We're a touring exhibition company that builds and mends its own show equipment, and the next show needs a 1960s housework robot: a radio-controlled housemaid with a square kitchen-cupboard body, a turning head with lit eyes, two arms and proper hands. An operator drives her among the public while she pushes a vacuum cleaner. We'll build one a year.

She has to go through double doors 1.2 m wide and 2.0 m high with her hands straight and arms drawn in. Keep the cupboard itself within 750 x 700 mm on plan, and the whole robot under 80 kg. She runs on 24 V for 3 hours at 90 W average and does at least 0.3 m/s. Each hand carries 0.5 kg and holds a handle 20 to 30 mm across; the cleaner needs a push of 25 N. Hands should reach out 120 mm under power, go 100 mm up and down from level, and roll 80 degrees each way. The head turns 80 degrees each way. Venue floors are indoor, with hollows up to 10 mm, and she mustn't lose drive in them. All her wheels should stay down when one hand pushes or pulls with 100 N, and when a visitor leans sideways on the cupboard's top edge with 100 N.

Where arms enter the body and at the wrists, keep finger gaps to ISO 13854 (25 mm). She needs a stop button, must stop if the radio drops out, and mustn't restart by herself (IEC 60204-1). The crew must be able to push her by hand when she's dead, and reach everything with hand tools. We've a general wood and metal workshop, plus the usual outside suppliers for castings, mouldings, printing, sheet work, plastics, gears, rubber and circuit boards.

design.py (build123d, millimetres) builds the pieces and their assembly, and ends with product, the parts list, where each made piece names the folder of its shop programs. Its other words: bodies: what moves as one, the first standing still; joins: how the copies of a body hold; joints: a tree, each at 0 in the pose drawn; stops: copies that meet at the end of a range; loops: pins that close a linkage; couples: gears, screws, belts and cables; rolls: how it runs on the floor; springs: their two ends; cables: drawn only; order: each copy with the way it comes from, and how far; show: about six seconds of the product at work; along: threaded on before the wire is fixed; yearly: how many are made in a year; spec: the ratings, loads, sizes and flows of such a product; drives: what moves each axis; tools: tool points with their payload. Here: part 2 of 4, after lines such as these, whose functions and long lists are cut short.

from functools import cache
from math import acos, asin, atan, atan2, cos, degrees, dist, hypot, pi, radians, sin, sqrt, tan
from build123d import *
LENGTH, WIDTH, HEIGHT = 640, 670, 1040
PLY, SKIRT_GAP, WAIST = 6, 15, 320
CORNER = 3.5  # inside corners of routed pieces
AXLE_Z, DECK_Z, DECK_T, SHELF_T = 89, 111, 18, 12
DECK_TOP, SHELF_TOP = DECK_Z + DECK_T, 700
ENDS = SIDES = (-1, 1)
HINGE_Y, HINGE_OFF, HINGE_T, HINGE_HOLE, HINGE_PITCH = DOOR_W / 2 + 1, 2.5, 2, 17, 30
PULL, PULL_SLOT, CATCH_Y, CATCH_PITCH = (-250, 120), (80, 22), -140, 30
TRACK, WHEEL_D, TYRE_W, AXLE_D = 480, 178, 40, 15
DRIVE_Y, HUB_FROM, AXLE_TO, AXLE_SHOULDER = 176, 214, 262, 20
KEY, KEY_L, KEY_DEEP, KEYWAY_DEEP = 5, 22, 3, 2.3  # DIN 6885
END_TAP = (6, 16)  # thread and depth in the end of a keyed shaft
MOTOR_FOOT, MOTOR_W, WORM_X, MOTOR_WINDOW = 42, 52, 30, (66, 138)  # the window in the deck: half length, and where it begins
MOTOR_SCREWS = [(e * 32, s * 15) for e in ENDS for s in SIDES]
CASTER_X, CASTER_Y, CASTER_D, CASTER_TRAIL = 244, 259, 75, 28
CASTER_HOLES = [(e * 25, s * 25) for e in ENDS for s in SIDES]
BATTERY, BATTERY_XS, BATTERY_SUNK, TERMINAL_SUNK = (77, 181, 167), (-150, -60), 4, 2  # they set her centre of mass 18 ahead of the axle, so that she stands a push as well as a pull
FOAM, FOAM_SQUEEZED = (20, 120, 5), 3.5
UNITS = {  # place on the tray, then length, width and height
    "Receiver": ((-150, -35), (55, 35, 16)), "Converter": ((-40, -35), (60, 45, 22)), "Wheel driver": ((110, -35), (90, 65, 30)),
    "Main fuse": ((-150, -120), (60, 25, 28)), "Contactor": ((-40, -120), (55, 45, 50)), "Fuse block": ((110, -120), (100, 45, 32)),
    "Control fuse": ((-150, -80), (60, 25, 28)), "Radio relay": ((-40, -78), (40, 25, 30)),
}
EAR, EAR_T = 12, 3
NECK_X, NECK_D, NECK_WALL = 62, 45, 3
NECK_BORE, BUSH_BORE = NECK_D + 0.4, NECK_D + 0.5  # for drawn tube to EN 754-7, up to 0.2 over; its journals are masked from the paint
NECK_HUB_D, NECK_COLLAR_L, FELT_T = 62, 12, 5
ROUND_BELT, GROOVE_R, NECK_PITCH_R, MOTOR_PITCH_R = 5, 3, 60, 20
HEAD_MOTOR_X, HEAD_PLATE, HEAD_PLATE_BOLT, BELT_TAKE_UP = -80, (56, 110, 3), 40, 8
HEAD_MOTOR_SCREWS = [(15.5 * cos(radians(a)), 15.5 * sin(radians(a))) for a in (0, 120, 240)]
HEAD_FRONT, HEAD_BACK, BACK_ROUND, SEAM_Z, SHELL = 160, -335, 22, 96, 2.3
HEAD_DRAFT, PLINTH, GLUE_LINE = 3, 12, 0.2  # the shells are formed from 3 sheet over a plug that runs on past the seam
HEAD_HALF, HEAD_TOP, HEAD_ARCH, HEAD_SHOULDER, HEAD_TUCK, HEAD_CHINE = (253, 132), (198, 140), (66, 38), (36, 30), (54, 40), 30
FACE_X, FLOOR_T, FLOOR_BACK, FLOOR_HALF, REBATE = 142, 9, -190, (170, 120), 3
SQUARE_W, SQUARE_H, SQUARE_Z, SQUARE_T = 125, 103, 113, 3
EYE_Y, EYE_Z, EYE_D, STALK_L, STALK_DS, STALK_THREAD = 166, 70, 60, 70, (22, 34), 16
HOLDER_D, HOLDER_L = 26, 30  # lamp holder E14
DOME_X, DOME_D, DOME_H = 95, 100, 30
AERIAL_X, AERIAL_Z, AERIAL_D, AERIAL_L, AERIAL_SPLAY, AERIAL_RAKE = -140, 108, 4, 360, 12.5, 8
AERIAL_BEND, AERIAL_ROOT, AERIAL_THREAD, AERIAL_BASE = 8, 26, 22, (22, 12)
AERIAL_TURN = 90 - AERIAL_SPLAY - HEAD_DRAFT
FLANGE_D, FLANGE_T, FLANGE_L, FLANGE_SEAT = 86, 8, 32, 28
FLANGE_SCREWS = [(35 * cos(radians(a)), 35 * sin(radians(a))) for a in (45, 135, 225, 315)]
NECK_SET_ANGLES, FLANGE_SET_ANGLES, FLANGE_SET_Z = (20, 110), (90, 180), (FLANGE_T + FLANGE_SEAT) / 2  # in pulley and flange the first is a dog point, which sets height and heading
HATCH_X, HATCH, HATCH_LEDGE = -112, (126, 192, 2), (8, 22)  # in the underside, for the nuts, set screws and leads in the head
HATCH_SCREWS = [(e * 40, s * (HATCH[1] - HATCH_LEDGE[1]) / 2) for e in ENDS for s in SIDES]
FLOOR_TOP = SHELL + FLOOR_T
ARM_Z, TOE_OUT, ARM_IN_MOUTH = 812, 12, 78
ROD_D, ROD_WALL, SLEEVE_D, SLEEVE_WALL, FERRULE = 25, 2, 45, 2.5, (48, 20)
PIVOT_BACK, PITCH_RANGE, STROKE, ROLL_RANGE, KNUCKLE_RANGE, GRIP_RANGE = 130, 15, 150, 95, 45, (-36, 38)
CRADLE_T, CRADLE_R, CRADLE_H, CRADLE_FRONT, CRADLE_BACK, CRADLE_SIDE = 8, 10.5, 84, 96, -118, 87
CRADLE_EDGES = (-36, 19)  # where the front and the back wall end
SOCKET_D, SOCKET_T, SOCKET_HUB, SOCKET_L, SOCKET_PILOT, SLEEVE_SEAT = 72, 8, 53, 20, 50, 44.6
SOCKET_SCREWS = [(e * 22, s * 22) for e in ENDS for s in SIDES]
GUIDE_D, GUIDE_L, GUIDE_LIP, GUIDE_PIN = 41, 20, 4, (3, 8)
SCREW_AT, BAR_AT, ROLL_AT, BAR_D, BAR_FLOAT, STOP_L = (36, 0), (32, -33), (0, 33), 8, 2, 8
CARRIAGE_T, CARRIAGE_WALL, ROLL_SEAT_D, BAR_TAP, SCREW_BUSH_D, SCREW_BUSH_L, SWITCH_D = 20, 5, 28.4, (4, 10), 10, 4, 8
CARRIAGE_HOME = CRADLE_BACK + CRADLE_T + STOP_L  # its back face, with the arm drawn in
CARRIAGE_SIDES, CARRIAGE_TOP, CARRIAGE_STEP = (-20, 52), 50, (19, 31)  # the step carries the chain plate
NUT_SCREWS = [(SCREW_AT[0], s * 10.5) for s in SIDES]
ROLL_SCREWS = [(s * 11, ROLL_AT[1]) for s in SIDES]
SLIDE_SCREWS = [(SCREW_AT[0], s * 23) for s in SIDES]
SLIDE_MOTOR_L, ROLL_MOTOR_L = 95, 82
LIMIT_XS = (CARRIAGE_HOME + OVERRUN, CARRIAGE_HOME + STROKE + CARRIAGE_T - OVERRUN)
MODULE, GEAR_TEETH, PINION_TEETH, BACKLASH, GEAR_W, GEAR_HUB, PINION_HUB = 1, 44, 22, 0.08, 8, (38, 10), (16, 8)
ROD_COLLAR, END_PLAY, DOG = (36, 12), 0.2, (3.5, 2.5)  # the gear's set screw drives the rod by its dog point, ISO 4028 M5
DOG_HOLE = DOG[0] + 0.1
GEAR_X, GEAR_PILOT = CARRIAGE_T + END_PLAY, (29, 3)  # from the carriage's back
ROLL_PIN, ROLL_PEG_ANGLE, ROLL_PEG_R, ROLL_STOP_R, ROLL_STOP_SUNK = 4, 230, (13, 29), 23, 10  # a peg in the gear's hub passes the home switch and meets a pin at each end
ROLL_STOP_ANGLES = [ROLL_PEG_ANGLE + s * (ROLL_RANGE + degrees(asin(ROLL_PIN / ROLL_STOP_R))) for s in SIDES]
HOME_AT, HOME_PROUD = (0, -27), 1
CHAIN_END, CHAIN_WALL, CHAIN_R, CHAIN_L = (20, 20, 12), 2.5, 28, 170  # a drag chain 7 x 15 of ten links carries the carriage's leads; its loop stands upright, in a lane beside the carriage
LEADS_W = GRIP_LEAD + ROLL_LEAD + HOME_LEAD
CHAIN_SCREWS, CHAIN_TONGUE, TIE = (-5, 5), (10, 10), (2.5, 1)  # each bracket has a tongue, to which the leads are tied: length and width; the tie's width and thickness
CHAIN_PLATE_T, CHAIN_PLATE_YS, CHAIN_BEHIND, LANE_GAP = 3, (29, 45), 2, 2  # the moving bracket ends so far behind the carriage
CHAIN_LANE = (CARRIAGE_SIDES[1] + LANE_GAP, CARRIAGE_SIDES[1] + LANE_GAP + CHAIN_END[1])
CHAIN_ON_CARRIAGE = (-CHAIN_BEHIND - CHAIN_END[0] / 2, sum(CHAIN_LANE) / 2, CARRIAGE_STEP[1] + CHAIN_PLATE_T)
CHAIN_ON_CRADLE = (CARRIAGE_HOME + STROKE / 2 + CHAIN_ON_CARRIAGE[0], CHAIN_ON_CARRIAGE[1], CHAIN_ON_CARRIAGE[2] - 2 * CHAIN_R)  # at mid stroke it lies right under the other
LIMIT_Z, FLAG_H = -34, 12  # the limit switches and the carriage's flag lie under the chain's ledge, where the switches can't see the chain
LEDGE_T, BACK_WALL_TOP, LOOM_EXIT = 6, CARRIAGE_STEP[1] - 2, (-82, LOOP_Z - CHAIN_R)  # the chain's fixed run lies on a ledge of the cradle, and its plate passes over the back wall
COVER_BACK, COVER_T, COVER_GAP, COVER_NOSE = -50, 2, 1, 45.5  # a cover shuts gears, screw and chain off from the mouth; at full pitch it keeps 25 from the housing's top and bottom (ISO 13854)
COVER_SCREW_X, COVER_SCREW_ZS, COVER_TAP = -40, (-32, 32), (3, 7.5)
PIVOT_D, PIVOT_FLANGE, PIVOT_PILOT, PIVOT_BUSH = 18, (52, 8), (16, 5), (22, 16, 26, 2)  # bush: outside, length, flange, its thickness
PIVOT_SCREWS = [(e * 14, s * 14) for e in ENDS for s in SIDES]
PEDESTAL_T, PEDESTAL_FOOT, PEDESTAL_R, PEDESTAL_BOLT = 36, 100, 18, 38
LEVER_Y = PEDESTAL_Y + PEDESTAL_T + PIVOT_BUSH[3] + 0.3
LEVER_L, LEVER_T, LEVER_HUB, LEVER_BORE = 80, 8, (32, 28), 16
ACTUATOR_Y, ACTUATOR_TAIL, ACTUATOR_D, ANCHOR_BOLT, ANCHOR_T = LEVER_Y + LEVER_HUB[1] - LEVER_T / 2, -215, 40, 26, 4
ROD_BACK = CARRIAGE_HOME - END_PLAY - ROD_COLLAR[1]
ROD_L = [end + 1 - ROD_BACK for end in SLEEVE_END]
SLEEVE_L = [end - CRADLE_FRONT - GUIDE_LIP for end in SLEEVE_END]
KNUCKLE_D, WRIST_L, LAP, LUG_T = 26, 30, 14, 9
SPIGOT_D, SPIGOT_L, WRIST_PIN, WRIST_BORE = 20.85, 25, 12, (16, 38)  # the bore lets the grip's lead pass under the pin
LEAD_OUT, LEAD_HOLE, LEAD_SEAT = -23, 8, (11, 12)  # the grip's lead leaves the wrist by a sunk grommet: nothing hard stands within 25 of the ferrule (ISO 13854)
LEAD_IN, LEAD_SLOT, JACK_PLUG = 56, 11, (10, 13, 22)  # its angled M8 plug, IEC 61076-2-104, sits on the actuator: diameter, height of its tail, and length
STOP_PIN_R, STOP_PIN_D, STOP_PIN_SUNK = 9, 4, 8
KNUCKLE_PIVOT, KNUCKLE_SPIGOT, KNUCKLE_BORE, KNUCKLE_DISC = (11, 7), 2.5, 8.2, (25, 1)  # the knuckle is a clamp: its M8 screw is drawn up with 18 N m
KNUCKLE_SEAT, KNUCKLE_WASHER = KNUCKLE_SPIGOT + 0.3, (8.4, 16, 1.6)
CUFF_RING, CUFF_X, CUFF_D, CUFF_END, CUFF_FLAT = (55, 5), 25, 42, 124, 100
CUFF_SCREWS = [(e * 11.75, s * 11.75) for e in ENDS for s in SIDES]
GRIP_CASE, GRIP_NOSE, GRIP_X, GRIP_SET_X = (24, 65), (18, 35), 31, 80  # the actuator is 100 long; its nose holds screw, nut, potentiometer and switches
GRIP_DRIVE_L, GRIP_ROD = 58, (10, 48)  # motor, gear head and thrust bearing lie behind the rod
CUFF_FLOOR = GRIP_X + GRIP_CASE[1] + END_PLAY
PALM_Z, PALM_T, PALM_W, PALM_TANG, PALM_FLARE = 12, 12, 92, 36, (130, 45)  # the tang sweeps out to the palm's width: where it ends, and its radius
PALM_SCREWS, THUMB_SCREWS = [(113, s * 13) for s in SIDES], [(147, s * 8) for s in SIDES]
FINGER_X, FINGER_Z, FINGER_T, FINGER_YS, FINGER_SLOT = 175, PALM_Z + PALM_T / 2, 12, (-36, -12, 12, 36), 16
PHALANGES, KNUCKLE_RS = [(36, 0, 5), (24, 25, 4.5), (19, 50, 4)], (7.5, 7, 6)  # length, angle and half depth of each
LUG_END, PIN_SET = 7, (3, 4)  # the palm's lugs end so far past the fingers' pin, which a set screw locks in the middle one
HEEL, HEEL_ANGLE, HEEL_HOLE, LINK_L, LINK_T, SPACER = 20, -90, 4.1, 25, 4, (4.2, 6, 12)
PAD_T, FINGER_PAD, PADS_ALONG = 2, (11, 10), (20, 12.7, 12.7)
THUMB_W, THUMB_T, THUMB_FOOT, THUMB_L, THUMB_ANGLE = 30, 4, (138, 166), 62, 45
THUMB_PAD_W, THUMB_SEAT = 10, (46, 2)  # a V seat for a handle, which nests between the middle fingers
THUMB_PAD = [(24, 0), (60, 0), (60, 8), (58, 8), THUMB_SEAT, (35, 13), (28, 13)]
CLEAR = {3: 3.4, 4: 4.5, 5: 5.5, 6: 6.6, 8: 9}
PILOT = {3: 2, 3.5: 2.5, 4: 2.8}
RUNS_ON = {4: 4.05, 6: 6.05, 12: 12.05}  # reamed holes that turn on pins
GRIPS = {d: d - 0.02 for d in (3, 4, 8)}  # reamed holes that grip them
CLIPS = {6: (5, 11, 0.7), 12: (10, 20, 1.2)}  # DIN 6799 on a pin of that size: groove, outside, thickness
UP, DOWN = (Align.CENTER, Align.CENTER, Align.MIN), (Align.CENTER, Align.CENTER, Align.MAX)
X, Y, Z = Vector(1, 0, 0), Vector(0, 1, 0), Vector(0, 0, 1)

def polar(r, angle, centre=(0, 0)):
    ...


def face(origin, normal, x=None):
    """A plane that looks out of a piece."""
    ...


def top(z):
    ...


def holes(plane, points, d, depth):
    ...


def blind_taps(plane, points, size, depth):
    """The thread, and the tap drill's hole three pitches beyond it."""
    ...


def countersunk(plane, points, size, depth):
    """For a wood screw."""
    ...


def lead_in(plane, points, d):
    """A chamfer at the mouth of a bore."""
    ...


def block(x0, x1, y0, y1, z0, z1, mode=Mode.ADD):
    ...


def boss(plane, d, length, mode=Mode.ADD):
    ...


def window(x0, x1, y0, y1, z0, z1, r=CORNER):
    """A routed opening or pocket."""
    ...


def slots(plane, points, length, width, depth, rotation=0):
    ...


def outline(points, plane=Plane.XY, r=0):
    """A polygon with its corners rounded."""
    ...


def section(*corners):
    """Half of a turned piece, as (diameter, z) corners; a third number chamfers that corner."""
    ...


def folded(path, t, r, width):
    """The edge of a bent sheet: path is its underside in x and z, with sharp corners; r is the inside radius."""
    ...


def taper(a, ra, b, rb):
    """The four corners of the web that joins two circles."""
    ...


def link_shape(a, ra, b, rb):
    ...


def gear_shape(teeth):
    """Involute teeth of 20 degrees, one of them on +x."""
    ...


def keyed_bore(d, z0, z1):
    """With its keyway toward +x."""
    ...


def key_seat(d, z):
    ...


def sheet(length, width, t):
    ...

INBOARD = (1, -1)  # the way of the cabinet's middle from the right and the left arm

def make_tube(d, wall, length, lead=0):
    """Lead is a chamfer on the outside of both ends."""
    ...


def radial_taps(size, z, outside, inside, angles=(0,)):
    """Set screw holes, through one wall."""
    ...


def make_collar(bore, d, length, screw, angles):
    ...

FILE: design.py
def make_head_motor_plate():
    t = HEAD_PLATE[2]
    with BuildPart() as plate:
        with BuildSketch():
            RectangleRounded(*HEAD_PLATE[:2], 6)
        extrude(amount=t)
        holes(top(t), [(0, 0)], 12.5, t)
        holes(top(t), HEAD_MOTOR_SCREWS, CLEAR[3], t)
        slots(top(t), [(0, s * HEAD_PLATE_BOLT) for s in SIDES], CLEAR[6] + BELT_TAKE_UP, CLEAR[6], t)
    return plate.part


def make_neck_flange():
    with BuildPart() as flange:
        revolve(section((NECK_BORE, 0, 1), (FLANGE_D, 0, 0.5), (FLANGE_D, FLANGE_T, 0.5), (NECK_HUB_D - 3, FLANGE_T), (NECK_HUB_D - 3, FLANGE_L, 0.5),
                        (40, FLANGE_L, 0.5), (40, FLANGE_SEAT), (NECK_BORE, FLANGE_SEAT)), Axis.Z)
        holes(top(FLANGE_T), FLANGE_SCREWS, 5, FLANGE_T)
        radial_taps(5, FLANGE_SET_Z, NECK_HUB_D - 3, NECK_BORE, FLANGE_SET_ANGLES)
    return flange.part


# ======== Head

def head_size(pair, x):
    """The cowl's sizes fall off along a parabola from its front."""
    return pair[0] + (pair[1] - pair[0]) * ((HEAD_FRONT - x) / (HEAD_FRONT - HEAD_BACK)) ** 2


def head_slope(pair, x):
    return degrees(atan(head_size(pair, x + 0.5) - head_size(pair, x - 0.5)))


def head_section(x, inset, plane, upper, past=0):
    """The arched top with its round shoulders, or the flat underside with its tucked cheeks. Inset is square to the skin; past runs on over the seam."""
    side, crown = (inset / cos(radians(head_slope(pair, x))) for pair in (HEAD_HALF, HEAD_TOP))
    half, draft = head_size(HEAD_HALF, x) - side, radians(HEAD_DRAFT)
    rim = (half + past * tan(draft), SEAM_Z - past if upper else SEAM_Z + past)
    with BuildSketch(plane) as shape:
        with BuildLine():
            if upper:
                high, arch, shoulder = head_size(HEAD_TOP, x) - crown, head_size(HEAD_ARCH, x) - crown, head_size(HEAD_SHOULDER, x) - side
                centre = (half - (high - arch - SEAM_Z) * tan(draft) - shoulder / cos(draft), high - arch)
                arch_r = (centre[0] ** 2 + arch ** 2 - shoulder ** 2) / (2 * (arch - shoulder))
                temple, brow = (polar(shoulder, a, centre) for a in (HEAD_DRAFT, degrees(atan2(arch_r - arch, centre[0]))))
                ThreePointArc(brow, (0, high), (-brow[0], brow[1]))
                arcs = [(brow, temple, shoulder)]
            else:
                tuck, chine, drop = head_size(HEAD_TUCK, x) - side, HEAD_CHINE - inset, SEAM_Z - HEAD_CHINE
                cheek_r = (tuck ** 2 + drop ** 2 - chine ** 2) / (2 * (tuck * cos(draft) - drop * sin(draft) - chine))
                centre = polar(cheek_r, 180 - HEAD_DRAFT, (half, SEAM_Z))
                temple, jaw = (half, SEAM_Z), polar(cheek_r, degrees(atan2(HEAD_CHINE - centre[1], half - tuck - centre[0])), centre)
                Line((tuck - half, inset), (half - tuck, inset))
                arcs = [((half - tuck, inset), jaw, -chine), (jaw, temple, -cheek_r)]
            Line(rim, (-rim[0], rim[1]))
            for s in SIDES:
                for a, b, r in arcs:
                    RadiusArc((s * a[0], a[1]), (s * b[0], b[1]), s * r)
                if rim != temple:
                    Line((s * temple[0], temple[1]), (s * rim[0], rim[1]))
        make_face()
    return shape.sketch


@cache
def head_body(inset, upper, past=0):
    """One half of the solid cowl, or of the room inside it; past lets it run on beyond the front."""
    front, back, lean = HEAD_FRONT + past, HEAD_BACK - 4, HEAD_DRAFT if upper else -HEAD_DRAFT
    with BuildPart() as body:
        loft([head_section(x, inset, Plane.YZ.offset(x), upper, PLINTH) for x in (front + (back - front) * k / 6 for k in range(7))])
        split(bisect_by=Plane((HEAD_BACK + inset, 0, SEAM_Z), z_dir=(cos(radians(lean)), 0, -sin(radians(lean)))))
        rear = body.faces().sort_by(Axis.X)[0].edges().sort_by(Axis.Z, reverse=not upper)
        fillet(rear[1:], BACK_ROUND - inset)
    return body.part


def aerial_seat(s):
    """Where an aerial's base sits on the cowl: z out of the wall, x up."""
    draft = tan(radians(HEAD_DRAFT))
    out = Vector(-tan(radians(head_slope(HEAD_HALF, AERIAL_X))), s, draft).normalized()
    return face((AERIAL_X, s * (head_size(HEAD_HALF, AERIAL_X) - (AERIAL_Z - SEAM_Z) * draft), AERIAL_Z), out, (Z - out * out.Z).normalized())


DOME_SEAT = face((DOME_X, 0, head_size(HEAD_TOP, DOME_X)), Vector(-tan(radians(head_slope(HEAD_TOP, DOME_X))), 0, 1).normalized(), Y)


def hatch_edges(dx, dy):
    """The hatch's outline, grown by so much."""
    return HATCH_X - HATCH[0] / 2 - dx, HATCH_X + HATCH[0] / 2 + dx, -HATCH[1] / 2 - dy, HATCH[1] / 2 + dy


def make_shell(upper):
    with BuildPart() as shell:
        add(head_body(0, upper))
        add(head_body(SHELL, upper, 20), mode=Mode.SUBTRACT)
        split(bisect_by=top(SEAM_Z + (GLUE_LINE if upper else -GLUE_LINE) / 2), keep=Keep.TOP if upper else Keep.BOTTOM)
        if upper:
            for seat in (aerial_seat(-1), aerial_seat(1), DOME_SEAT):
                holes(seat.offset(2), [(0, 0)], 4.5, SHELL + 4)
        else:
            holes(top(SHELL + 1), FLANGE_SCREWS, CLEAR[5], SHELL + 2)
            holes(top(SHELL + 1), [(0, 0)], NECK_D + 1, SHELL + 2)
            window(*hatch_edges(0.5, 0.5), -1, SHELL + 1)
    return shell.part


def make_upper_shell():
    return make_shell(True)


def make_lower_shell():
    return make_shell(False)


def make_head_floor():
    front = FACE_X - PLY + REBATE
    with BuildPart() as floor:
        plan = [(front, -FLOOR_HALF[0]), (front, FLOOR_HALF[0]), (FLOOR_BACK, FLOOR_HALF[1]), (FLOOR_BACK, -FLOOR_HALF[1])]
        extrude(outline(plan, r=10), FLOOR_T)
        holes(top(FLOOR_T), FLANGE_SCREWS, CLEAR[5], FLOOR_T)
        holes(top(FLOOR_T), [(0, 0)], NECK_D + 1, FLOOR_T)
        window(*hatch_edges(-HATCH_LEDGE[0], -HATCH_LEDGE[1]), 0, FLOOR_T, 10)
        holes(top(FLOOR_T), [(HATCH_X + x, y) for x, y in HATCH_SCREWS], PILOT[3.5], FLOOR_T)
    return floor.part


def make_head_hatch():
    with BuildPart() as hatch:
        with BuildSketch():
            RectangleRounded(*HATCH[:2], CORNER)
        extrude(amount=HATCH[2])
        holes(top(HATCH[2]), HATCH_SCREWS, 4, HATCH[2])
    return hatch.part


def make_face_panel():
    """Its face is on z = 0; the back has a rebate for the floor."""
    with BuildPart() as panel:
        for upper in (True, False):
            extrude(head_section(FACE_X - PLY, SHELL + 0.15, Plane.XY, upper), PLY, dir=Z)
        block(-WIDTH, WIDTH, 0, FLOOR_TOP, PLY - REBATE, PLY, Mode.SUBTRACT)
        holes(top(PLY), [(s * EYE_Y, EYE_Z) for s in SIDES], STALK_THREAD + 0.5, PLY)
    return panel.part


def make_face_square():
    with BuildPart() as square:
        with BuildSketch():
            RectangleRounded(SQUARE_W, SQUARE_H, 2)
        extrude(amount=SQUARE_T)
    return square.part


STALK_STUD, STALK_LAND, STALK_BORE = 20, 26, 10


def make_eye_stalk():
    root, mouth = STALK_DS
    with BuildPart() as stalk:
        revolve(section((STALK_BORE, -STALK_STUD), (STALK_THREAD, -STALK_STUD, 1), (STALK_THREAD, 0), (root, 0), (mouth, STALK_L - STALK_LAND), (mouth, STALK_L, 1),
                        (HOLDER_D + 0.1, STALK_L, 0.5), (HOLDER_D + 0.1, STALK_L - HOLDER_L), (STALK_BORE, STALK_L - HOLDER_L)), Axis.Z)
    return stalk.part


AERIAL_TIP = 0.5


def make_aerial():
    """Its threaded root lies along z, and it rises toward +x."""
    bend_end = polar(AERIAL_BEND, 180 - AERIAL_TURN, (AERIAL_BEND, AERIAL_ROOT))
    with BuildPart() as aerial:
        with BuildLine(Plane.XZ) as path:
            Line((0, 0), (0, AERIAL_ROOT))
            RadiusArc((0, AERIAL_ROOT), bend_end, AERIAL_BEND)
            Line(bend_end, polar(AERIAL_L, 90 - AERIAL_TURN, bend_end))
        with BuildSketch():
            Circle(AERIAL_D / 2)
        sweep(path=path.line)
        chamfer([face.edges()[0] for face in aerial.faces().filter_by(GeomType.PLANE)], AERIAL_TIP)
    return aerial.part


def make_aerial_base():
    d, high = AERIAL_BASE
    with BuildPart() as base:
        revolve(section((AERIAL_D, 0), (d, 0), (d, 3), (0.6 * d, high), (AERIAL_D, high)), Axis.Z)
    return base.part


def make_head_dome():
    r, skirt = DOME_D / 2, 6
    with BuildPart() as dome:
        with BuildSketch(Plane.XZ):
            with BuildLine():
                Polyline((0, DOME_H), (0, 0), (r, 0), (r, skirt))
                TangentArc((0, DOME_H), (r, skirt), tangent=(1, 0))
            make_face()
        revolve(axis=Axis.Z)
        holes(face((0, 0, 0), -Z), [(0, 0)], PILOT[3.5], 20)
    return dome.part


# ======== Arms

PEDESTAL_H = ARM_Z - SHELF_TOP


def make_pedestal():
    foot, shoulder = PEDESTAL_FOOT / 2, 26 - PEDESTAL_H
    x, y = polar(PEDESTAL_R, degrees(atan2(shoulder, foot) + acos(PEDESTAL_R / hypot(foot, shoulder))))  # where a flank touches the eye
    with BuildPart() as pedestal:
        with BuildSketch():
            add(outline([(-foot, -PEDESTAL_H), (foot, -PEDESTAL_H), (foot, shoulder), (x, y), (-x, y), (-foot, shoulder)]))
            Circle(PEDESTAL_R)
            add(link_shape((0, -74), 26, (0, -36), 14), mode=Mode.SUBTRACT)
        extrude(amount=PEDESTAL_T)
        holes(top(PEDESTAL_T), [(0, 0)], PIVOT_BUSH[0], PEDESTAL_T)
        for side in (top(PEDESTAL_T), face((0, 0, 0), -Z)):
            lead_in(side, [(0, 0)], PIVOT_BUSH[0])
        blind_taps(face((0, -PEDESTAL_H, PEDESTAL_T / 2), -Y), [(e * PEDESTAL_BOLT, 0) for e in ENDS], 6, 14)
    return pedestal.part


LEVER_Z, LEVER_SEAT = LEVER_Y - CRADLE_SIDE, LEVER_HUB[1] - 0.5  # the end washer clamps the lever against its shoulder
LEVER_KEY_Z, LEVER_LEAD = LEVER_Z + LEVER_SEAT / 2, LEVER_BORE - 0.4


def make_arm_pivot():
    d, seat, pilot, (flange, t), end = PIVOT_D - 0.03, LEVER_BORE - 0.02, PIVOT_PILOT[0] - 0.03, PIVOT_FLANGE, LEVER_Z + LEVER_SEAT
    with BuildPart() as pivot:
        revolve(section((0, -PIVOT_PILOT[1]), (pilot, -PIVOT_PILOT[1], 0.5), (pilot, 0), (flange, 0, 0.5), (flange, t, 0.5), (d, t), (d, LEVER_Z), (seat, LEVER_Z), (seat, end, 1), (0, end)), Axis.Z)
        holes(top(t), PIVOT_SCREWS, 6, t)
        blind_taps(top(end), [(0, 0)], *END_TAP)
        key_seat(LEVER_BORE, LEVER_KEY_Z)
    return pivot.part


def make_pitch_lever():  # its blade is on z = 0 and hangs along -x
    d, length = LEVER_HUB
    with BuildPart() as lever:
        extrude(link_shape((0, 0), d / 2, (-LEVER_L, 0), 9), LEVER_T)
        boss(top(0), d, length)
        keyed_bore(LEVER_BORE, 0, length)
        lead_in(top(length), [(0, 0)], LEVER_LEAD)
        holes(top(LEVER_T), [(-LEVER_L, 0)], RUNS_ON[6], LEVER_T)
    return lever.part


SOCKET_RECESS, GROMMET_HOLE = SOCKET_PILOT + 0.06, ROD_D - 2 * ROD_WALL
LEDGE_BACK, STEP_X = CHAIN_ON_CRADLE[0] - CHAIN_END[0] / 2, CRADLE_BACK + CRADLE_T + CRADLE_R + 0.5
COVER_SIDE_SCREWS = [(CRADLE_FRONT - CRADLE_T / 2, z) for z in COVER_SCREW_ZS]
COVER_EDGE_SCREW = (COVER_SCREW_X, CRADLE_SIDE - CRADLE_T / 2)


def make_cradle():  # milled from the solid, so that sleeve, lead screw and guide bar lie parallel
    t, (front_edge, back_edge) = CRADLE_T, CRADLE_EDGES
    corners = [(CRADLE_FRONT - t, CRADLE_SIDE - t), (CRADLE_BACK + t, CRADLE_SIDE - t)]
    plan = [(CRADLE_BACK, back_edge), (CRADLE_BACK, CRADLE_SIDE), (CRADLE_FRONT, CRADLE_SIDE), (CRADLE_FRONT, front_edge), (CRADLE_FRONT - t, front_edge), *corners, (CRADLE_BACK + t, back_edge)]
    front, back, side = face((CRADLE_FRONT, 0, 0), X), face((CRADLE_BACK + t, 0, 0), X), face((0, CRADLE_SIDE, 0), Y)
    with BuildPart() as cradle:
        with BuildSketch() as shape:
            add(outline(plan))
            fillet([shape.vertices().sort_by_distance(corner)[0] for corner in corners], CRADLE_R)
        extrude(amount=CRADLE_H / 2, both=True)
        with BuildSketch(top(CHAIN_ON_CRADLE[2])) as ledge:
            add(outline([(LEDGE_BACK, CHAIN_LANE[0]), (CRADLE_FRONT - t, CHAIN_LANE[0]), (CRADLE_FRONT - t, CRADLE_SIDE - t), (LEDGE_BACK, CRADLE_SIDE - t)]))
            add(outline(plan))
            fillet([ledge.vertices().sort_by_distance(corner)[0] for corner in ((LEDGE_BACK, CRADLE_SIDE - t), (CRADLE_FRONT - t, CHAIN_LANE[0]))], CRADLE_R)
        extrude(amount=-LEDGE_T)
        block(CRADLE_BACK, STEP_X, back_edge, CRADLE_SIDE, BACK_WALL_TOP, CRADLE_H, Mode.SUBTRACT)
        holes(side, [(0, 0)], PIVOT_PILOT[0], t)
        holes(side, PIVOT_SCREWS, CLEAR[6], t)
        holes(side, [(x, -LIMIT_Z) for x in LIMIT_XS], SWITCH_D, t + 1)
        holes(side, [(LOOM_EXIT[0], -LOOM_EXIT[1])], GROMMET_HOLE, t)
        holes(front, [(0, 0)], SOCKET_RECESS, GUIDE_LIP)
        holes(front, [(0, 0)], ROD_D + 4, t)
        holes(front, SOCKET_SCREWS + [BAR_AT], CLEAR[4], t)
        holes(front, [SCREW_AT], SCREW_BUSH_D, t)
        holes(back, [BAR_AT], CLEAR[4], t)
        holes(back, [SCREW_AT], 12.2, t)
        holes(back, SLIDE_SCREWS, 3, t)
        holes(face(CHAIN_ON_CRADLE, Z), [(x, 0) for x in CHAIN_SCREWS], 3, LEDGE_T)
        blind_taps(face((0, front_edge, 0), -Y), COVER_SIDE_SCREWS, *COVER_TAP)
        for s in SIDES:
            blind_taps(face((*COVER_EDGE_SCREW, s * CRADLE_H / 2), s * Z), [(0, 0)], *COVER_TAP)
    return cradle.part


COVER_TOP, COVER_SIDE = CARRIAGE_TOP + COVER_GAP + COVER_T, CRADLE_EDGES[0] - COVER_T


def cover_profile(inset):
    """From the side: its nose slopes by the pitch's range, and so lies parallel to the housing at the end of it."""
    slope = tan(radians(PITCH_RANGE))
    high, nose = COVER_TOP - inset, COVER_NOSE - inset / cos(radians(PITCH_RANGE))
    return outline([(COVER_BACK, inset - COVER_NOSE), (CRADLE_FRONT, inset - COVER_NOSE), (CRADLE_FRONT, nose), (CRADLE_FRONT - (high - nose) / slope, high), (COVER_BACK, high)], Plane.XZ)


def make_gear_cover():  # it closes the cradle's three open sides, and lies on the edges of its walls
    inner, half = CRADLE_EDGES[0], CRADLE_H / 2
    with BuildPart() as cover:
        extrude(Pos(0, COVER_SIDE) * cover_profile(0), CRADLE_SIDE - COVER_SIDE, dir=Y)
        fillet(cover.faces().sort_by(Axis.Y)[0].edges().filter_by(lambda edge: COVER_BACK < edge.center().X < CRADLE_FRONT), COVER_T)
        with BuildPart(mode=Mode.SUBTRACT):
            extrude(Pos(0, inner) * cover_profile(COVER_T), CRADLE_SIDE - CRADLE_T - inner, dir=Y)
            block(CRADLE_FRONT - CRADLE_T, CRADLE_FRONT, inner, CRADLE_SIDE, -CRADLE_H, CRADLE_H, Mode.SUBTRACT)
            block(COVER_BACK, CRADLE_FRONT, inner, CRADLE_SIDE, -half, half)
        holes(face((0, COVER_SIDE, 0), -Y), COVER_SIDE_SCREWS, CLEAR[3], COVER_T)
        holes(top(COVER_TOP), [COVER_EDGE_SCREW], CLEAR[3], COVER_TOP + COVER_NOSE)
    return cover.part


def make_sleeve_socket():
    bore, pilot = SLEEVE_SEAT + 0.06, GUIDE_LIP - 0.5
    with BuildPart() as socket:
        revolve(section((bore, -pilot), (SOCKET_PILOT, -pilot, 0.5), (SOCKET_PILOT, 0), (SOCKET_D, 0, 0.5), (SOCKET_D, SOCKET_T, 0.5), (SOCKET_HUB, SOCKET_T),
                        (SOCKET_HUB, SOCKET_L, 0.5), (bore, SOCKET_L, 1)), Axis.Z)
        holes(top(SOCKET_T), SOCKET_SCREWS, 4, SOCKET_T)
    return socket.part


def make_sleeve(length):
    bore, seat = SLEEVE_D - 2 * SLEEVE_WALL, GUIDE_L + 1
    with BuildPart() as sleeve:
        revolve(section((GUIDE_D, 0, 0.5), (SLEEVE_SEAT, 0), (SLEEVE_SEAT, SOCKET_L), (SLEEVE_D, SOCKET_L), (SLEEVE_D, length), (GUIDE_D, length, 0.5),
                        (GUIDE_D, length - seat), (bore, length - seat), (bore, seat), (GUIDE_D, seat)), Axis.Z)
        holes(face((SLEEVE_D / 2, 0, length - GUIDE_L / 2), X), [(0, 0)], GRIPS[GUIDE_PIN[0]], 4)  # underneath
    return sleeve.part


def make_right_sleeve():
    return make_sleeve(SLEEVE_L[0])


def make_left_sleeve():
    return make_sleeve(SLEEVE_L[1])


def make_ferrule():
    (d, length), bore = FERRULE, SLEEVE_D + 0.3
    with BuildPart() as ferrule:
        revolve(section((bore, 0, 0.3), (d, 0, 0.5), (d, length, 0.5), (bore, length)), Axis.Z)
    return ferrule.part


def make_rod_guide():
    bore, seat = ROD_D + 0.25, GUIDE_D + 0.08
    with BuildPart() as guide:
        revolve(section((bore, -GUIDE_L, 1), (seat, -GUIDE_L, 1), (seat, 0), (SLEEVE_SEAT - 0.2, 0), (SLEEVE_SEAT - 0.2, GUIDE_LIP, 1), (bore, GUIDE_LIP, 1)), Axis.Z)
        holes(face((seat / 2, 0, -GUIDE_L / 2), X), [(0, 0)], GUIDE_PIN[0], 10)  # a pin keeps the outer guide in its sleeve
    return guide.part


def make_rod(k):
    length, dog_z = ROD_L[k], CARRIAGE_HOME + GEAR_X + GEAR_HUB[1] / 2 - ROD_BACK
    with BuildPart() as rod:
        add(make_tube(ROD_D, ROD_WALL, length, 1))
        holes(face((ROD_D / 2, 0, length - WRIST_PIN), X), [(0, 0)], GRIPS[4], ROD_D)
        holes(face((-INBOARD[k] * ROD_D / 2, 0, dog_z), -INBOARD[k] * X), [(0, 0)], DOG_HOLE, 2 * ROD_WALL)
    return rod.part


def make_right_rod():
    return make_rod(0)


def make_left_rod():
    return make_rod(1)


def make_rod_collar():
    return make_collar(ROD_D + 0.1, *ROD_COLLAR, 4, (0,))


def make_gear(teeth, hub, bore, screw, pilot=None):
    back = pilot[1] if pilot else 0
    with BuildPart() as gear:
        boss(top(0), *hub)
        if pilot:
            revolve(section((0, -back), (pilot[0], -back, 0.5), (pilot[0], 0), (0, 0)), Axis.Z)
        extrude(top(hub[1]) * gear_shape(teeth), GEAR_W, dir=Z)
        holes(top(hub[1] + GEAR_W), [(0, 0)], bore, back + hub[1] + GEAR_W)
        lead_in(face((0, 0, -back), -Z), [(0, 0)], bore)
        radial_taps(screw, hub[1] / 2, hub[0], bore)
    return gear.part


def make_roll_gear():
    """Its set screw is toward +x, half a turn from the carriage's y."""
    a, bore = ROLL_PEG_ANGLE - 180, ROD_D + 0.1
    with BuildPart() as gear:
        add(make_gear(GEAR_TEETH, GEAR_HUB, bore, 5, GEAR_PILOT))
        holes(face((*polar(GEAR_HUB[0] / 2, a), GEAR_HUB[1] / 2), (*polar(1, a), 0), Z), [(0, 0)], GRIPS[ROLL_PIN], (GEAR_HUB[0] - bore) / 2 + 1.5)
    return gear.part


def make_roll_pinion():
    return make_gear(PINION_TEETH, PINION_HUB, 6, 4)


ROLL_STOPS, STOP_PIN_HOLE, GEAR_SEAT = [polar(ROLL_STOP_R, a) for a in ROLL_STOP_ANGLES], ROLL_PIN - 0.1, (GEAR_PILOT[0] + 0.4, GEAR_PILOT[1] + 0.5)
PLATE_TAP = (4, 11)


def make_carriage():
    """Its front is on z = 0, so x is outboard. It rides on the rod; the guide bar, in a slot, only keeps it from turning"""
    t, flip, front = CARRIAGE_T, lambda points: [(-y, z) for y, z in points], face((0, 0, 0), -Z, -X)
    (outer, inner), (riser, step), tip, low = CARRIAGE_SIDES, CARRIAGE_STEP, CHAIN_LANE[1], -CRADLE_H / 2
    flag = [(tip, low), (tip, low + FLAG_H), (inner, low + FLAG_H)]
    edge = [(outer, -26), (-6, low), *flag, (inner, step), (riser, step), (riser, CARRIAGE_TOP), (outer, CARRIAGE_TOP)]
    with BuildPart() as carriage:
        extrude(outline(flip(edge), r=CORNER), t)
        for spot, d, depth in (((0, 0), ROD_D + 0.3, t), (SCREW_AT, 14.5, t), (ROLL_AT, ROLL_SEAT_D, t - CARRIAGE_WALL)):
            holes(top(t), flip([spot]), d, depth)
            lead_in(top(t), flip([spot]), d)
        slots(top(t), flip([BAR_AT]), BAR_D + 0.3 + BAR_FLOAT, BAR_D + 0.3, t, degrees(atan2(BAR_AT[1], -BAR_AT[0])))
        holes(top(t), flip([ROLL_AT]), 12.1, t)
        holes(top(t), flip([HOME_AT]), SWITCH_D, t)
        holes(top(t), flip(ROLL_SCREWS), CLEAR[3], t)
        holes(top(t), flip(NUT_SCREWS), 3, t)
        holes(front, [(0, 0)], *GEAR_SEAT)
        lead_in(front, [(0, 0)], GEAR_SEAT[0])
        holes(front, ROLL_STOPS, STOP_PIN_HOLE, ROLL_STOP_SUNK)
        blind_taps(face((0, step, t / 2), Y), [(-y, 0) for y in CHAIN_PLATE_YS], *PLATE_TAP)
    return carriage.part


def make_chain_plate():
    """In the carriage's x and y: it trails the chain's moving bracket behind the carriage, so that the loop fits in the cradle"""
    (x, y, _), near, t = CHAIN_ON_CARRIAGE, CARRIAGE_STEP[0] + CORNER + 0.5, CHAIN_PLATE_T
    back, front, lane = x - CHAIN_END[0] / 2, x + CHAIN_END[0] / 2, CHAIN_LANE
    with BuildPart() as plate:
        extrude(outline([(CARRIAGE_T, near), (CARRIAGE_T, CARRIAGE_SIDES[1]), (front, CARRIAGE_SIDES[1]), (front, lane[1]), (back, lane[1]), (back, lane[0]), (0, near)], r=2), t)
        holes(top(t), [(CARRIAGE_T / 2, v) for v in CHAIN_PLATE_YS], CLEAR[4], t)
        holes(top(t), [(x + u, y) for u in CHAIN_SCREWS], 3, t)
    return plate.part


BAR_L = CRADLE_FRONT - CRADLE_BACK - 2 * CRADLE_T - 0.1


def make_guide_bar():
    with BuildPart() as bar:
        revolve(section((0, 0), (BAR_D, 0, 0.5), (BAR_D, BAR_L, 0.5), (0, BAR_L)), Axis.Z)
        blind_taps(top(BAR_L), [(0, 0)], *BAR_TAP)
        blind_taps(face((0, 0, 0), -Z), [(0, 0)], *BAR_TAP)
    return bar.part

# ======== Hands. The turned pieces lie along z, with x on the knuckle's axis.

def make_wrist_collar():
    back, r, (bore, deep) = -WRIST_L - SPIGOT_L, KNUCKLE_D / 2, WRIST_BORE
    with BuildPart() as collar:
        revolve(section((bore, back), (SPIGOT_D, back, 1), (SPIGOT_D, -WRIST_L), (KNUCKLE_D, -WRIST_L, 0.5), (KNUCKLE_D, 0), (0, 0), (0, back + deep), (bore, back + deep)), Axis.Z)
        Sphere(r, arc_size1=0, align=UP)
        block(0, r, -r, r, -LAP, r, Mode.SUBTRACT)
        holes(face((0, 0, 0), X), [(0, 0)], 8, r)
        holes(face((0, 0, 0), X), [(0, 0)], KNUCKLE_PIVOT[0], KNUCKLE_SEAT)
        holes(face((0, 0, -STOP_PIN_R), X), [(0, 0)], GRIPS[STOP_PIN_D], STOP_PIN_SUNK)
        holes(face((0, 0, -STOP_PIN_R), X), [(0, 0)], STOP_PIN_D - 0.2, STOP_PIN_SUNK + 1.2)
        holes(face((r, 0, -WRIST_L - WRIST_PIN), X), [(0, 0)], GRIPS[4], KNUCKLE_D)
        holes(face((0, r, LEAD_OUT), Y), [(0, 0)], LEAD_SEAT[0], r - LEAD_SEAT[1])
        holes(face((0, r, LEAD_OUT), Y), [(0, 0)], LEAD_HOLE, r - 2)
    return collar.part


def make_knuckle_bush():
    """The knuckle's pivot and friction disc; the stop pin keeps it from turning"""
    (disc, t), d, end = KNUCKLE_DISC, KNUCKLE_PIVOT[0] - 0.05, KNUCKLE_DISC[1] + KNUCKLE_PIVOT[1]
    with BuildPart() as bush:
        revolve(section((KNUCKLE_BORE, -KNUCKLE_SPIGOT), (d, -KNUCKLE_SPIGOT, 0.3), (d, 0), (disc, 0), (disc, t), (d, t), (d, end, 0.5), (KNUCKLE_BORE, end)), Axis.Z)
        holes(top(t), [(-STOP_PIN_R, 0)], STOP_PIN_D + 0.1, t)
    return bush.part


STOP_SLOT_W, STOP_SLOT_DEEP = STOP_PIN_D + 0.2, 3.5


def make_knuckle():
    r, (ring, t), spigot = KNUCKLE_D / 2, CUFF_RING, GRIP_CASE[0] + 0.1
    with BuildPart() as knuckle:
        revolve(section((0, 0), (KNUCKLE_D, 0), (KNUCKLE_D, CUFF_X - t), (ring, CUFF_X - t, 0.8), (ring, CUFF_X, 0.8), (spigot, CUFF_X), (spigot, GRIP_X, 0.8), (0, GRIP_X)), Axis.Z)
        Sphere(r, arc_size2=0, align=DOWN)
        block(-r, KNUCKLE_DISC[1], -r, r, -r, LAP, Mode.SUBTRACT)
        block(LUG_T, r, -r, r, -r, LAP, Mode.SUBTRACT)
        holes(face((LUG_T, 0, 0), X), [(0, 0)], KNUCKLE_PIVOT[0], LUG_T)
        with BuildSketch(face((KNUCKLE_DISC[1], 0, 0), -X, -Z)):
            with BuildLine(mode=Mode.PRIVATE):
                swing = CenterArc((0, 0), STOP_PIN_R, -KNUCKLE_RANGE, 2 * KNUCKLE_RANGE)
            SlotArc(swing, STOP_SLOT_W)
        extrude(amount=-STOP_SLOT_DEEP, mode=Mode.SUBTRACT)
        holes(top(CUFF_X), CUFF_SCREWS, CLEAR[3], t)
    return knuckle.part


LEAD_SLOT_L, LEAD_SLOT_DEEP = 2 * (LEAD_IN - CUFF_X) + LEAD_SLOT, 11  # open to the cuff's mouth, for the actuator's terminal box


def make_cuff():
    bore, nose = GRIP_CASE[0] + 0.2, GRIP_NOSE[0] + 0.2
    with BuildPart() as cuff:
        revolve(section((bore, CUFF_X, 0.5), (CUFF_D, CUFF_X, 0.5), (CUFF_D, CUFF_END, 4), (nose, CUFF_END), (nose, CUFF_FLOOR), (bore, CUFF_FLOOR)), Axis.Z)
        block(-CUFF_D, CUFF_D, PALM_Z, CUFF_D, CUFF_FLAT, CUFF_END, Mode.SUBTRACT)
        blind_taps(face((0, PALM_Z, 0), Y, Z), PALM_SCREWS, 4, 10)
        blind_taps(face((0, 0, CUFF_X), -Z), CUFF_SCREWS, 3, 8)
        slots(face((0, CUFF_D / 2, CUFF_X), Y, Z), [(0, 0)], LEAD_SLOT_L, LEAD_SLOT, LEAD_SLOT_DEEP)
        radial_taps(4, GRIP_SET_X, CUFF_D, bore, (270,))
    return cuff.part


def make_palm():
    back, root, gap = CUFF_FLAT + 0.3, FINGER_X - FINGER_SLOT, FINGER_T / 2 + 0.15
    edge = [(PALM_FLARE[0], PALM_W / 2), (root, PALM_W / 2), (root, FINGER_YS[-1] - gap), (FINGER_X + LUG_END, FINGER_YS[-1] - gap)]
    with BuildPart() as palm:
        with BuildSketch() as shape:
            with BuildLine():
                Polyline(*edge, *((x, -y) for x, y in edge[::-1]))
                Line((back, -PALM_TANG / 2), (back, PALM_TANG / 2))
                for s in SIDES:
                    RadiusArc((back, s * PALM_TANG / 2), (PALM_FLARE[0], s * PALM_W / 2), -s * PALM_FLARE[1])
            make_face()
            fillet(shape.vertices(), CORNER)
        extrude(amount=PALM_T)
        for y in FINGER_YS[1:3]:
            window(root, FINGER_X + 20, y - gap, y + gap, 0, PALM_T)
        holes(top(PALM_T), PALM_SCREWS, CLEAR[4], PALM_T)
        holes(top(PALM_T), THUMB_SCREWS, 4, PALM_T)
        holes(face((FINGER_X, PALM_W / 2, PALM_T / 2), Y), [(0, 0)], RUNS_ON[6], PALM_W)
        holes(face((FINGER_X + LUG_END, 0, PALM_T / 2), X), [(0, 0)], PIN_SET[0], LUG_END)
    return palm.part


def finger_joints():
    joints = [(0, 0)]
    for length, angle, _ in PHALANGES:
        joints.append(polar(length, angle, joints[-1]))
    return joints


def is_hollow(shape, corner):
    return sum(shape.is_inside(polar(0.3, a, (corner.X, corner.Y))) for a in range(0, 360, 10)) > 19


def make_finger():
    """Three phalanges with round knuckles, and a heel for the tie bolt; one piece."""
    joints, heel = finger_joints(), polar(HEEL, HEEL_ANGLE)
    with BuildPart() as finger:
        with BuildSketch() as side:
            for a, b, (_, angle, half) in zip(joints, joints[1:], PHALANGES):
                add(link_shape(a, half, b, half))
            add(link_shape((0, 0), KNUCKLE_RS[0], heel, 5))
            for joint, r in zip(joints, KNUCKLE_RS):
                with Locations(joint):
                    Circle(r)
            fillet([v for v in side.vertices() if is_hollow(side.face(), v)], CORNER)
        extrude(amount=FINGER_T)
        holes(top(FINGER_T), [(0, 0)], RUNS_ON[6], FINGER_T)
        holes(top(FINGER_T), [heel], HEEL_HOLE, FINGER_T)
    return finger.part


def make_finger_pad():
    with BuildPart() as pad:
        with BuildSketch():
            RectangleRounded(*FINGER_PAD, 2)
        extrude(amount=PAD_T)
    return pad.part


def make_thumb_pad():
    with BuildPart() as pad:
        extrude(outline(THUMB_PAD), THUMB_PAD_W)
    return pad.part


PALM_TOP = PALM_Z + PALM_T
THUMB_PATH = [(THUMB_FOOT[0], 0), (THUMB_FOOT[1], 0), polar(THUMB_L, THUMB_ANGLE, (THUMB_FOOT[1], 0))]


def make_thumb():
    with BuildPart() as thumb:
        extrude(folded(THUMB_PATH, THUMB_T, THUMB_T, THUMB_W), THUMB_W)
        fillet(thumb.edges().filter_by(lambda edge: abs(edge.length - THUMB_T) < 0.01).sort_by(Axis.Z)[-2:], 4)
        holes(top(THUMB_T), THUMB_SCREWS, CLEAR[4], THUMB_T)
    return thumb.part


def make_grip_link():
    with BuildPart() as link:
        extrude(link_shape((0, 0), 4.5, (LINK_L, 0), 5.5), LINK_T)
        holes(top(LINK_T), [(0, 0)], RUNS_ON[4], LINK_T)
        holes(top(LINK_T), [(LINK_L, 0)], RUNS_ON[SPACER[1]], LINK_T)
    return link.part



def make_screw(kind, d, length):
    """ISO 4762 cap, ISO 7380 button, ISO 4026 set, ISO 4028 dog point, countersunk wood and pan head tapping screws."""
    tip = [(0, -length), (d, -length, 0.1 * d)]
    spike = [(0, -length), (d, 1.2 * d - length)]
    cap_d = {3: 5.5, 4: 7, 5: 8.5, 6: 10, 8: 13}.get(d)
    dome_d = (1.9 if d < 6 else 1.75) * d
    with BuildPart() as screw:
        if kind == "cap":
            revolve(section(*tip, (d, 0), (cap_d, 0), (cap_d, d, 0.1 * d), (0, d)), Axis.Z)
        elif kind == "button":
            revolve(section(*tip, (d, 0), (dome_d, 0), (dome_d, 0.08 * d), (0.9 * dome_d, 0.22 * d), (0.77 * d, 0.55 * d), (0, 0.55 * d)), Axis.Z)
        elif kind == "set":
            revolve(section(*tip, (d, 0), (0, 0)), Axis.Z)
        elif kind == "dog":
            revolve(section((0, -length), (DOG[0], -length, 0.2), (DOG[0], DOG[1] - length), (d, DOG[1] - length), (d, 0), (0, 0)), Axis.Z)
        elif kind == "wood":
            revolve(section(*spike, (d, -d / 2), (2 * d, 0), (0, 0)), Axis.Z)
        else:
            revolve(section(*spike, (d, 0), (1.9 * d, 0), (1.9 * d, 0.8 * d, 0.3 * d), (0, 0.8 * d)), Axis.Z)
        with BuildSketch(top(screw.part.bounding_box().max.Z)):
            RegularPolygon(0.3 * d, 6)
        extrude(amount=-0.4 * d, mode=Mode.SUBTRACT)
    return screw.part


def make_nut(d, flats, high):
    with BuildPart() as nut:
        with BuildSketch():
            RegularPolygon(flats / 2, 6, major_radius=False)
            Circle(d / 2, mode=Mode.SUBTRACT)
        extrude(amount=high)
    return nut.part


def make_turned(*corners):
    with BuildPart() as part:
        revolve(section(*corners), Axis.Z)
    return part.part


def make_ring(bore, d, t):
    return make_turned((bore, 0), (d, 0), (d, t), (bore, t))


def make_pin(d, length):
    return make_turned((0, 0), (d, 0, 0.1 * d), (d, length, 0.1 * d), (0, length))


def make_flanged(bore, d, length, flange, t):
    """A bush, grommet, clinch nut or T-nut: its flange stands on z = 0."""
    return make_turned((bore, -length), (d, -length, 0.3), (d, 0), (flange, 0), (flange, t), (bore, t))


def make_key():
    with BuildPart() as key:
        with BuildSketch():
            SlotOverall(KEY_L - 0.2, KEY - 0.02)
        extrude(amount=KEY)
    return key.part


def make_stop_collar():
    """With its set screw's hole toward -x."""
    with BuildPart() as ring:
        revolve(section((BAR_D, 0), (16, 0), (16, STOP_L), (BAR_D, STOP_L)), Axis.Z)
        radial_taps(4, STOP_L / 2, 16, BAR_D, (180,))
    return ring.part


def make_wheel_hub():
    half, inner = TYRE_W / 2 - 2, HUB_FROM - TRACK / 2
    outer = AXLE_TO + 0.5 - TRACK / 2
    with BuildPart() as hub:
        revolve(section((0, inner), (25, inner), (25, inner + 6), (40, inner + 8), (40, -4), (116, -4), (116, -half), (126, -half), (126, half), (116, half), (116, 4), (40, 4), (36, outer), (0, outer)), Axis.Z)
        keyed_bore(AXLE_D, inner, outer)
    return hub.part


def make_tyre():
    with BuildPart() as tyre:
        revolve(outline([(63, -TYRE_W / 2), (WHEEL_D / 2, -TYRE_W / 2), (WHEEL_D / 2, TYRE_W / 2), (63, TYRE_W / 2)], Plane.XZ, 7), Axis.Z)
    return tyre.part


def make_round_belt():
    span = NECK_X - HEAD_MOTOR_X
    run = taper((0, 0), NECK_PITCH_R, (-span, 0), MOTOR_PITCH_R)
    with BuildPart() as belt:
        with BuildLine() as path:
            Line(run[0], run[1])
            ThreePointArc(run[1], (-span - MOTOR_PITCH_R, 0), run[2])
            Line(run[2], run[3])
            ThreePointArc(run[3], (NECK_PITCH_R, 0), run[0])
        with BuildSketch(face(run[0], Vector(run[1]) - Vector(run[0]), Z)):
            Circle(ROUND_BELT / 2)
        sweep(path=path.line)
    return belt.part


CAN_Z, CAN_L = 64, 105


def make_wheel_motor():
    """The worm box stands on its foot with its output along +y; the can is upright, and the freewheel lever on top."""
    with BuildPart() as motor:
        block(-40, 40, -MOTOR_W / 2, MOTOR_W / 2, -MOTOR_FOOT, 12 - MOTOR_FOOT)
        boss(face((0, -MOTOR_W / 2, 0), Y), 76, MOTOR_W)
        boss(face((WORM_X, 0, -32), Z), 28, CAN_Z + 32)
        boss(face((WORM_X, 0, CAN_Z), Z), 60, CAN_L)
        boss(face((-12, 0, 30), Z), 10, 28)
        block(-52, -12, -4, 4, 54, 58)
        holes(face((0, MOTOR_W / 2, 0), Y), [(0, 0)], AXLE_SHOULDER + 0.1, 45)
        holes(face((0, 0, -MOTOR_FOOT), -Z), MOTOR_SCREWS, 6, 10)
    return motor.part


def make_wheel_shaft():
    """The worm box's output, from the box's middle."""
    d, shoulder, end = AXLE_D - 0.01, HUB_FROM - DRIVE_Y, AXLE_TO - DRIVE_Y
    with BuildPart() as shaft:
        revolve(section((0, -19), (AXLE_SHOULDER, -19), (AXLE_SHOULDER, shoulder), (d, shoulder), (d, end, 1), (0, end)), Axis.Z)
        blind_taps(top(end), [(0, 0)], *END_TAP)
        key_seat(AXLE_D, TRACK / 2 - DRIVE_Y)
    return shaft.part


def make_gearmotor(d, length, pilot, shaft, screws):
    """Gear head, motor and encoder behind z = 0."""
    with BuildPart() as motor:
        revolve(section((0, -length), (d - 6, -length), (d - 6, 12 - length), (d - 1, 12 - length), (d - 1, -30), (d, -30), (d, 0), (pilot, 0), (pilot, 2), (0, 2)), Axis.Z)
        holes(top(2), [(0, 0)], shaft + 0.1, 17)
        if screws:
            holes(top(0), screws, 3, 7)
    return motor.part


def make_slide_motor():
    ears = [(0, z) for _, z in SLIDE_SCREWS]
    with BuildPart() as motor:
        add(make_gearmotor(36, SLIDE_MOTOR_L, 12, 6, []))
        for x, y in ears:
            extrude(link_shape((x, y / 2), 5, (x, y), 4), -3, dir=Z)
        holes(top(0), ears, CLEAR[3], 3)
    return motor.part


SHAFT_FLAT = 0.5


def make_shaft(d, length, sunk=15):
    """A motor's shaft, with its flat toward +x."""
    with BuildPart() as shaft:
        revolve(section((0, -sunk), (d, -sunk), (d, length, 0.5), (0, length)), Axis.Z)
        block(d / 2 - SHAFT_FLAT, d, -d, d, 5, length, Mode.SUBTRACT)
    return shaft.part


def make_lead_screw():
    """Its tip ends well inside the cradle's front wall."""
    wall = CRADLE_FRONT - CRADLE_BACK - CRADLE_T
    journal, length = wall - 3, wall + SCREW_BUSH_L + 1
    return make_turned((0, -15), (6, -15), (6, 3), (10, 3), (10, journal, 0.5), (5.97, journal), (5.97, length, 0.5), (0, length))


def make_lead_nut():
    with BuildPart() as nut:
        add(make_flanged(10.1, 14, CARRIAGE_T, 28, 4))
        holes(top(4), [(0, z) for _, z in NUT_SCREWS], CLEAR[3], 4)
    return nut.part


def make_chain_end():
    """Its floor lies on z = 0. The chain hinges on its cheeks at +x, and the tongue at -x ends in a barb for the tie."""
    (length, width, high), (tongue, narrow) = CHAIN_END, CHAIN_TONGUE
    end = -length / 2 - tongue
    with BuildPart() as bracket:
        sheet(length, width, high)
        block(-length, length, CHAIN_WALL - width / 2, width / 2 - CHAIN_WALL, CHAIN_WALL, high, Mode.SUBTRACT)
        block(end, 0, -narrow / 2, narrow / 2, 0, CHAIN_WALL)
        block(end, end + 2, -narrow / 2 - 2, narrow / 2 + 2, 0, CHAIN_WALL)
        holes(top(CHAIN_WALL), [(x, 0) for x in CHAIN_SCREWS], CLEAR[3], CHAIN_WALL)
    return bracket.part


def make_cable_tie():
    """Round a bracket's tongue and the leads that lie on it, which run along x."""
    (wide, t), half, high = TIE, LEADS_W / 2, CHAIN_WALL + 5
    bundle = ((CHAIN_TONGUE[1], 0), (LEADS_W, CHAIN_WALL))  # width and foot of the tongue, and of the leads
    with BuildPart() as tie:
        with BuildSketch(Plane.YZ):
            for width, foot in bundle:
                with Locations((0, (foot + high) / 2)):
                    RectangleRounded(width + 2 * t, high - foot + 2 * t, t)
            for width, foot in bundle:
                with Locations((0, (foot + high) / 2)):
                    Rectangle(width, high - foot, mode=Mode.SUBTRACT)
        extrude(amount=wide / 2, both=True)
        block(-wide, wide, -half - 4, -half, CHAIN_WALL + 0.5, high)
    return tie.part


def make_caster_plate():
    with BuildPart() as plate:
        block(-35, 35, -35, 35, -3, 0)
        boss(top(-12), 44, 9)
        boss(top(-22), 12, 10)
        boss(top(-25), 20, 3)
        holes(top(0), CASTER_HOLES, 7, 3)
    return plate.part


CASTER_AXLE = (-CASTER_TRAIL, 0, CASTER_D / 2 - DECK_Z)


def make_caster_fork():
    x, _, z = CASTER_AXLE
    with BuildPart() as fork:
        boss(top(-21.9), 48, 9.8)
        for y in (-15, 17):
            extrude(outline([(17, -14), (-17, -14), (x - 13, z - 9), (x + 10, z - 9)], Plane.XZ.offset(-y), 3), 2, dir=-Y)
        boss(face((x, -19, z), Y), 8, 38)
        holes(top(0), [(0, 0)], 12.1, 22)
    return fork.part


def make_caster_wheel():
    return make_turned((8.1, -14.8), (18, -14.8), (18, -12.5), (CASTER_D, -12.5, 4), (CASTER_D, 12.5, 4), (18, 12.5), (18, 14.8), (8.1, 14.8))


def make_battery():
    width, length, high = BATTERY
    with BuildPart() as battery:
        with BuildSketch():
            RectangleRounded(width, length, 4)
        extrude(amount=high)
        for s in SIDES:
            block(14, width, s * 60, s * length, high - 14, high, Mode.SUBTRACT)
            block(20, 32, s * 66, s * 80, high - 14, high - TERMINAL_SUNK)
    return battery.part


def make_foam_strip():
    with BuildPart() as strip:
        sheet(*FOAM)
    return strip.part


def make_unit(name):
    """A boxed electric unit with two ears."""
    length, width, high = UNITS[name][1]
    with BuildPart() as unit:
        sheet(length, width, high)
        chamfer(unit.edges().group_by(Axis.Z)[-1], 2)
        sheet(length + 2 * EAR, 14, EAR_T)
        holes(top(EAR_T), [(e * (length + EAR) / 2, 0) for e in ENDS], CLEAR[3], EAR_T)
    return unit.part


def make_control(*front):
    """A 22 mm panel unit with that front."""
    return make_turned((0, -45), (20, -45), (20, -18), (22, -18), (22, 0), (29, 0), (29, 4), *front)


def make_hinge_leaf(side):
    """Its axis is z; the fixed leaf has the pin and the outer knuckles."""
    with BuildPart() as leaf:
        block(HINGE_OFF - HINGE_T, HINGE_OFF, side * 2.7, side * 25, -25, 25)
        for z0, z1 in ((-25, -10), (10, 25)) if side > 0 else ((-9.9, 9.9),):
            boss(top(z0), 2 * HINGE_OFF, z1 - z0)
            block(HINGE_OFF - HINGE_T, HINGE_OFF, 0, side * 3, z0, z1)
        boss(top(-25), 2.5 if side > 0 else 2.56, 50, Mode.ADD if side > 0 else Mode.SUBTRACT)
        seat = face((HINGE_OFF - HINGE_T, side * HINGE_HOLE, 0), -X, Z)
        countersunk(seat, [(s * HINGE_PITCH / 2, 0) for s in SIDES], 3, HINGE_T)
    return leaf.part


def make_catch():
    with BuildPart() as catch:
        block(-15, -5, -20, 20, 0, 14)
        block(-5, 6, -22, 22, 0, 3)
        holes(top(3), [(0, s * CATCH_PITCH / 2) for s in SIDES], 4, 3)
    return catch.part


def make_strike():
    with BuildPart() as strike:
        sheet(40, 12, 1)
    return strike.part


def make_pitch_case():
    """Its tail eye is on the origin, and it pushes along +x."""
    with BuildPart() as case:
        block(-10, 16, -8, 8, -10, 10)
        boss(face((16, 0, 0), X), ACTUATOR_D, 144)
        holes(face((160, 0, 0), X), [(0, 0)], 20.1, 100)
        holes(face((0, 8, 0), Y), [(0, 0)], 6.05, 16)
    return case.part


def make_pitch_rod():
    with BuildPart() as rod:
        boss(face((-120, 0, 0), X), 20, 96)
        block(-26, 9, -10, 10, -9, 9)
        block(-19, 9, -LEVER_T / 2 - 0.3, LEVER_T / 2 + 0.3, -9, 9, Mode.SUBTRACT)
        holes(face((0, 10, 0), Y), [(0, 0)], 6.05, 20)
    return rod.part


ANCHOR_H = PEDESTAL_H - LEVER_L


def make_anchor():
    with BuildPart() as anchor:
        block(-30, 30, -ANCHOR_BOLT - 9, ANCHOR_BOLT + 9, 0, ANCHOR_T)
        for s in SIDES:
            block(-24, 12, s * 8.1, s * 10, 0, ANCHOR_H + 10)
        holes(top(ANCHOR_T), [(0, s * ANCHOR_BOLT) for s in SIDES], 7, ANCHOR_T)
        holes(face((0, 10, ANCHOR_H), Y), [(0, 0)], 6.05, 20)
    return anchor.part


def make_clevis_pin(d, grip):
    """Its head stands on z = 0, and its groove begins 0.2 beyond the grip."""
    groove, _, t = CLIPS[d]
    near, far = -grip - 0.2, -grip - 0.25 - t
    return make_turned((0, d / 3), (1.5 * d + 1, d / 3), (1.5 * d + 1, 0), (d, 0), (d, near), (groove, near), (groove, far), (d, far), (d, -grip - d / 2, 0.5), (0, -grip - d / 2))


def make_e_clip(d):
    groove, outside, t = CLIPS[d]
    with BuildPart() as clip:
        add(make_ring(groove, outside, t))
        block(0, outside, -0.42 * groove, 0.42 * groove, 0, t, Mode.SUBTRACT)
    return clip.part


JACK_Z, JACK_THREAD = LEAD_IN - GRIP_X - END_PLAY, (8, 6)


def make_grip_case():
    """Its terminal box, with an M8 socket, is toward +y."""
    (d, length), (nose, nose_l), box = GRIP_CASE, GRIP_NOSE, JACK_PLUG[0]
    with BuildPart() as case:
        boss(top(0), d, length)
        boss(top(length), nose, nose_l)
        block(-box / 2, box / 2, 0, CUFF_D / 2, 0, JACK_Z)
        boss(face((0, 0, JACK_Z), Y), box, CUFF_D / 2)
        boss(face((0, CUFF_D / 2, JACK_Z), Y), *JACK_THREAD)
        holes(top(length + nose_l), [(0, 0)], GRIP_ROD[0] + 0.1, length + nose_l - GRIP_DRIVE_L)
    return case.part


def make_wrist_plug():
    """Its coupling nut stands on z = 0, and its tail points to -x."""
    d, high, length = JACK_PLUG
    with BuildPart() as plug:
        boss(top(0), d, high + d / 2)
        fillet(plug.edges().sort_by(Axis.Z)[-1], 3)
        with Locations(face((0, 0, high), -X)):
            Cone(4, 2.5, length, align=UP)
        holes(face((0, 0, 0), -Z), [(0, 0)], *JACK_THREAD)
    return plug.part


def make_grip_rod():
    with BuildPart() as rod:
        boss(face((-GRIP_ROD[1], 0, 0), X), GRIP_ROD[0], GRIP_ROD[1] + 5)
        block(-6, 5, -LINK_T / 2 - 0.15, LINK_T / 2 + 0.15, -5, 5, Mode.SUBTRACT)
        holes(face((0, 5, 0), Y), [(0, 0)], GRIPS[4], 10)
    return rod.part


def make_eye_lamp():
    """Its E14 cap points to -z."""
    with BuildPart() as lamp:
        revolve(section((0, -20), (14, -20, 1), (14, 0), (20, 0), (20, 8), (0, 8)), Axis.Z)
        with Locations((0, 0, EYE_D / 2 + 1)):
            Sphere(EYE_D / 2)
    return lamp.part
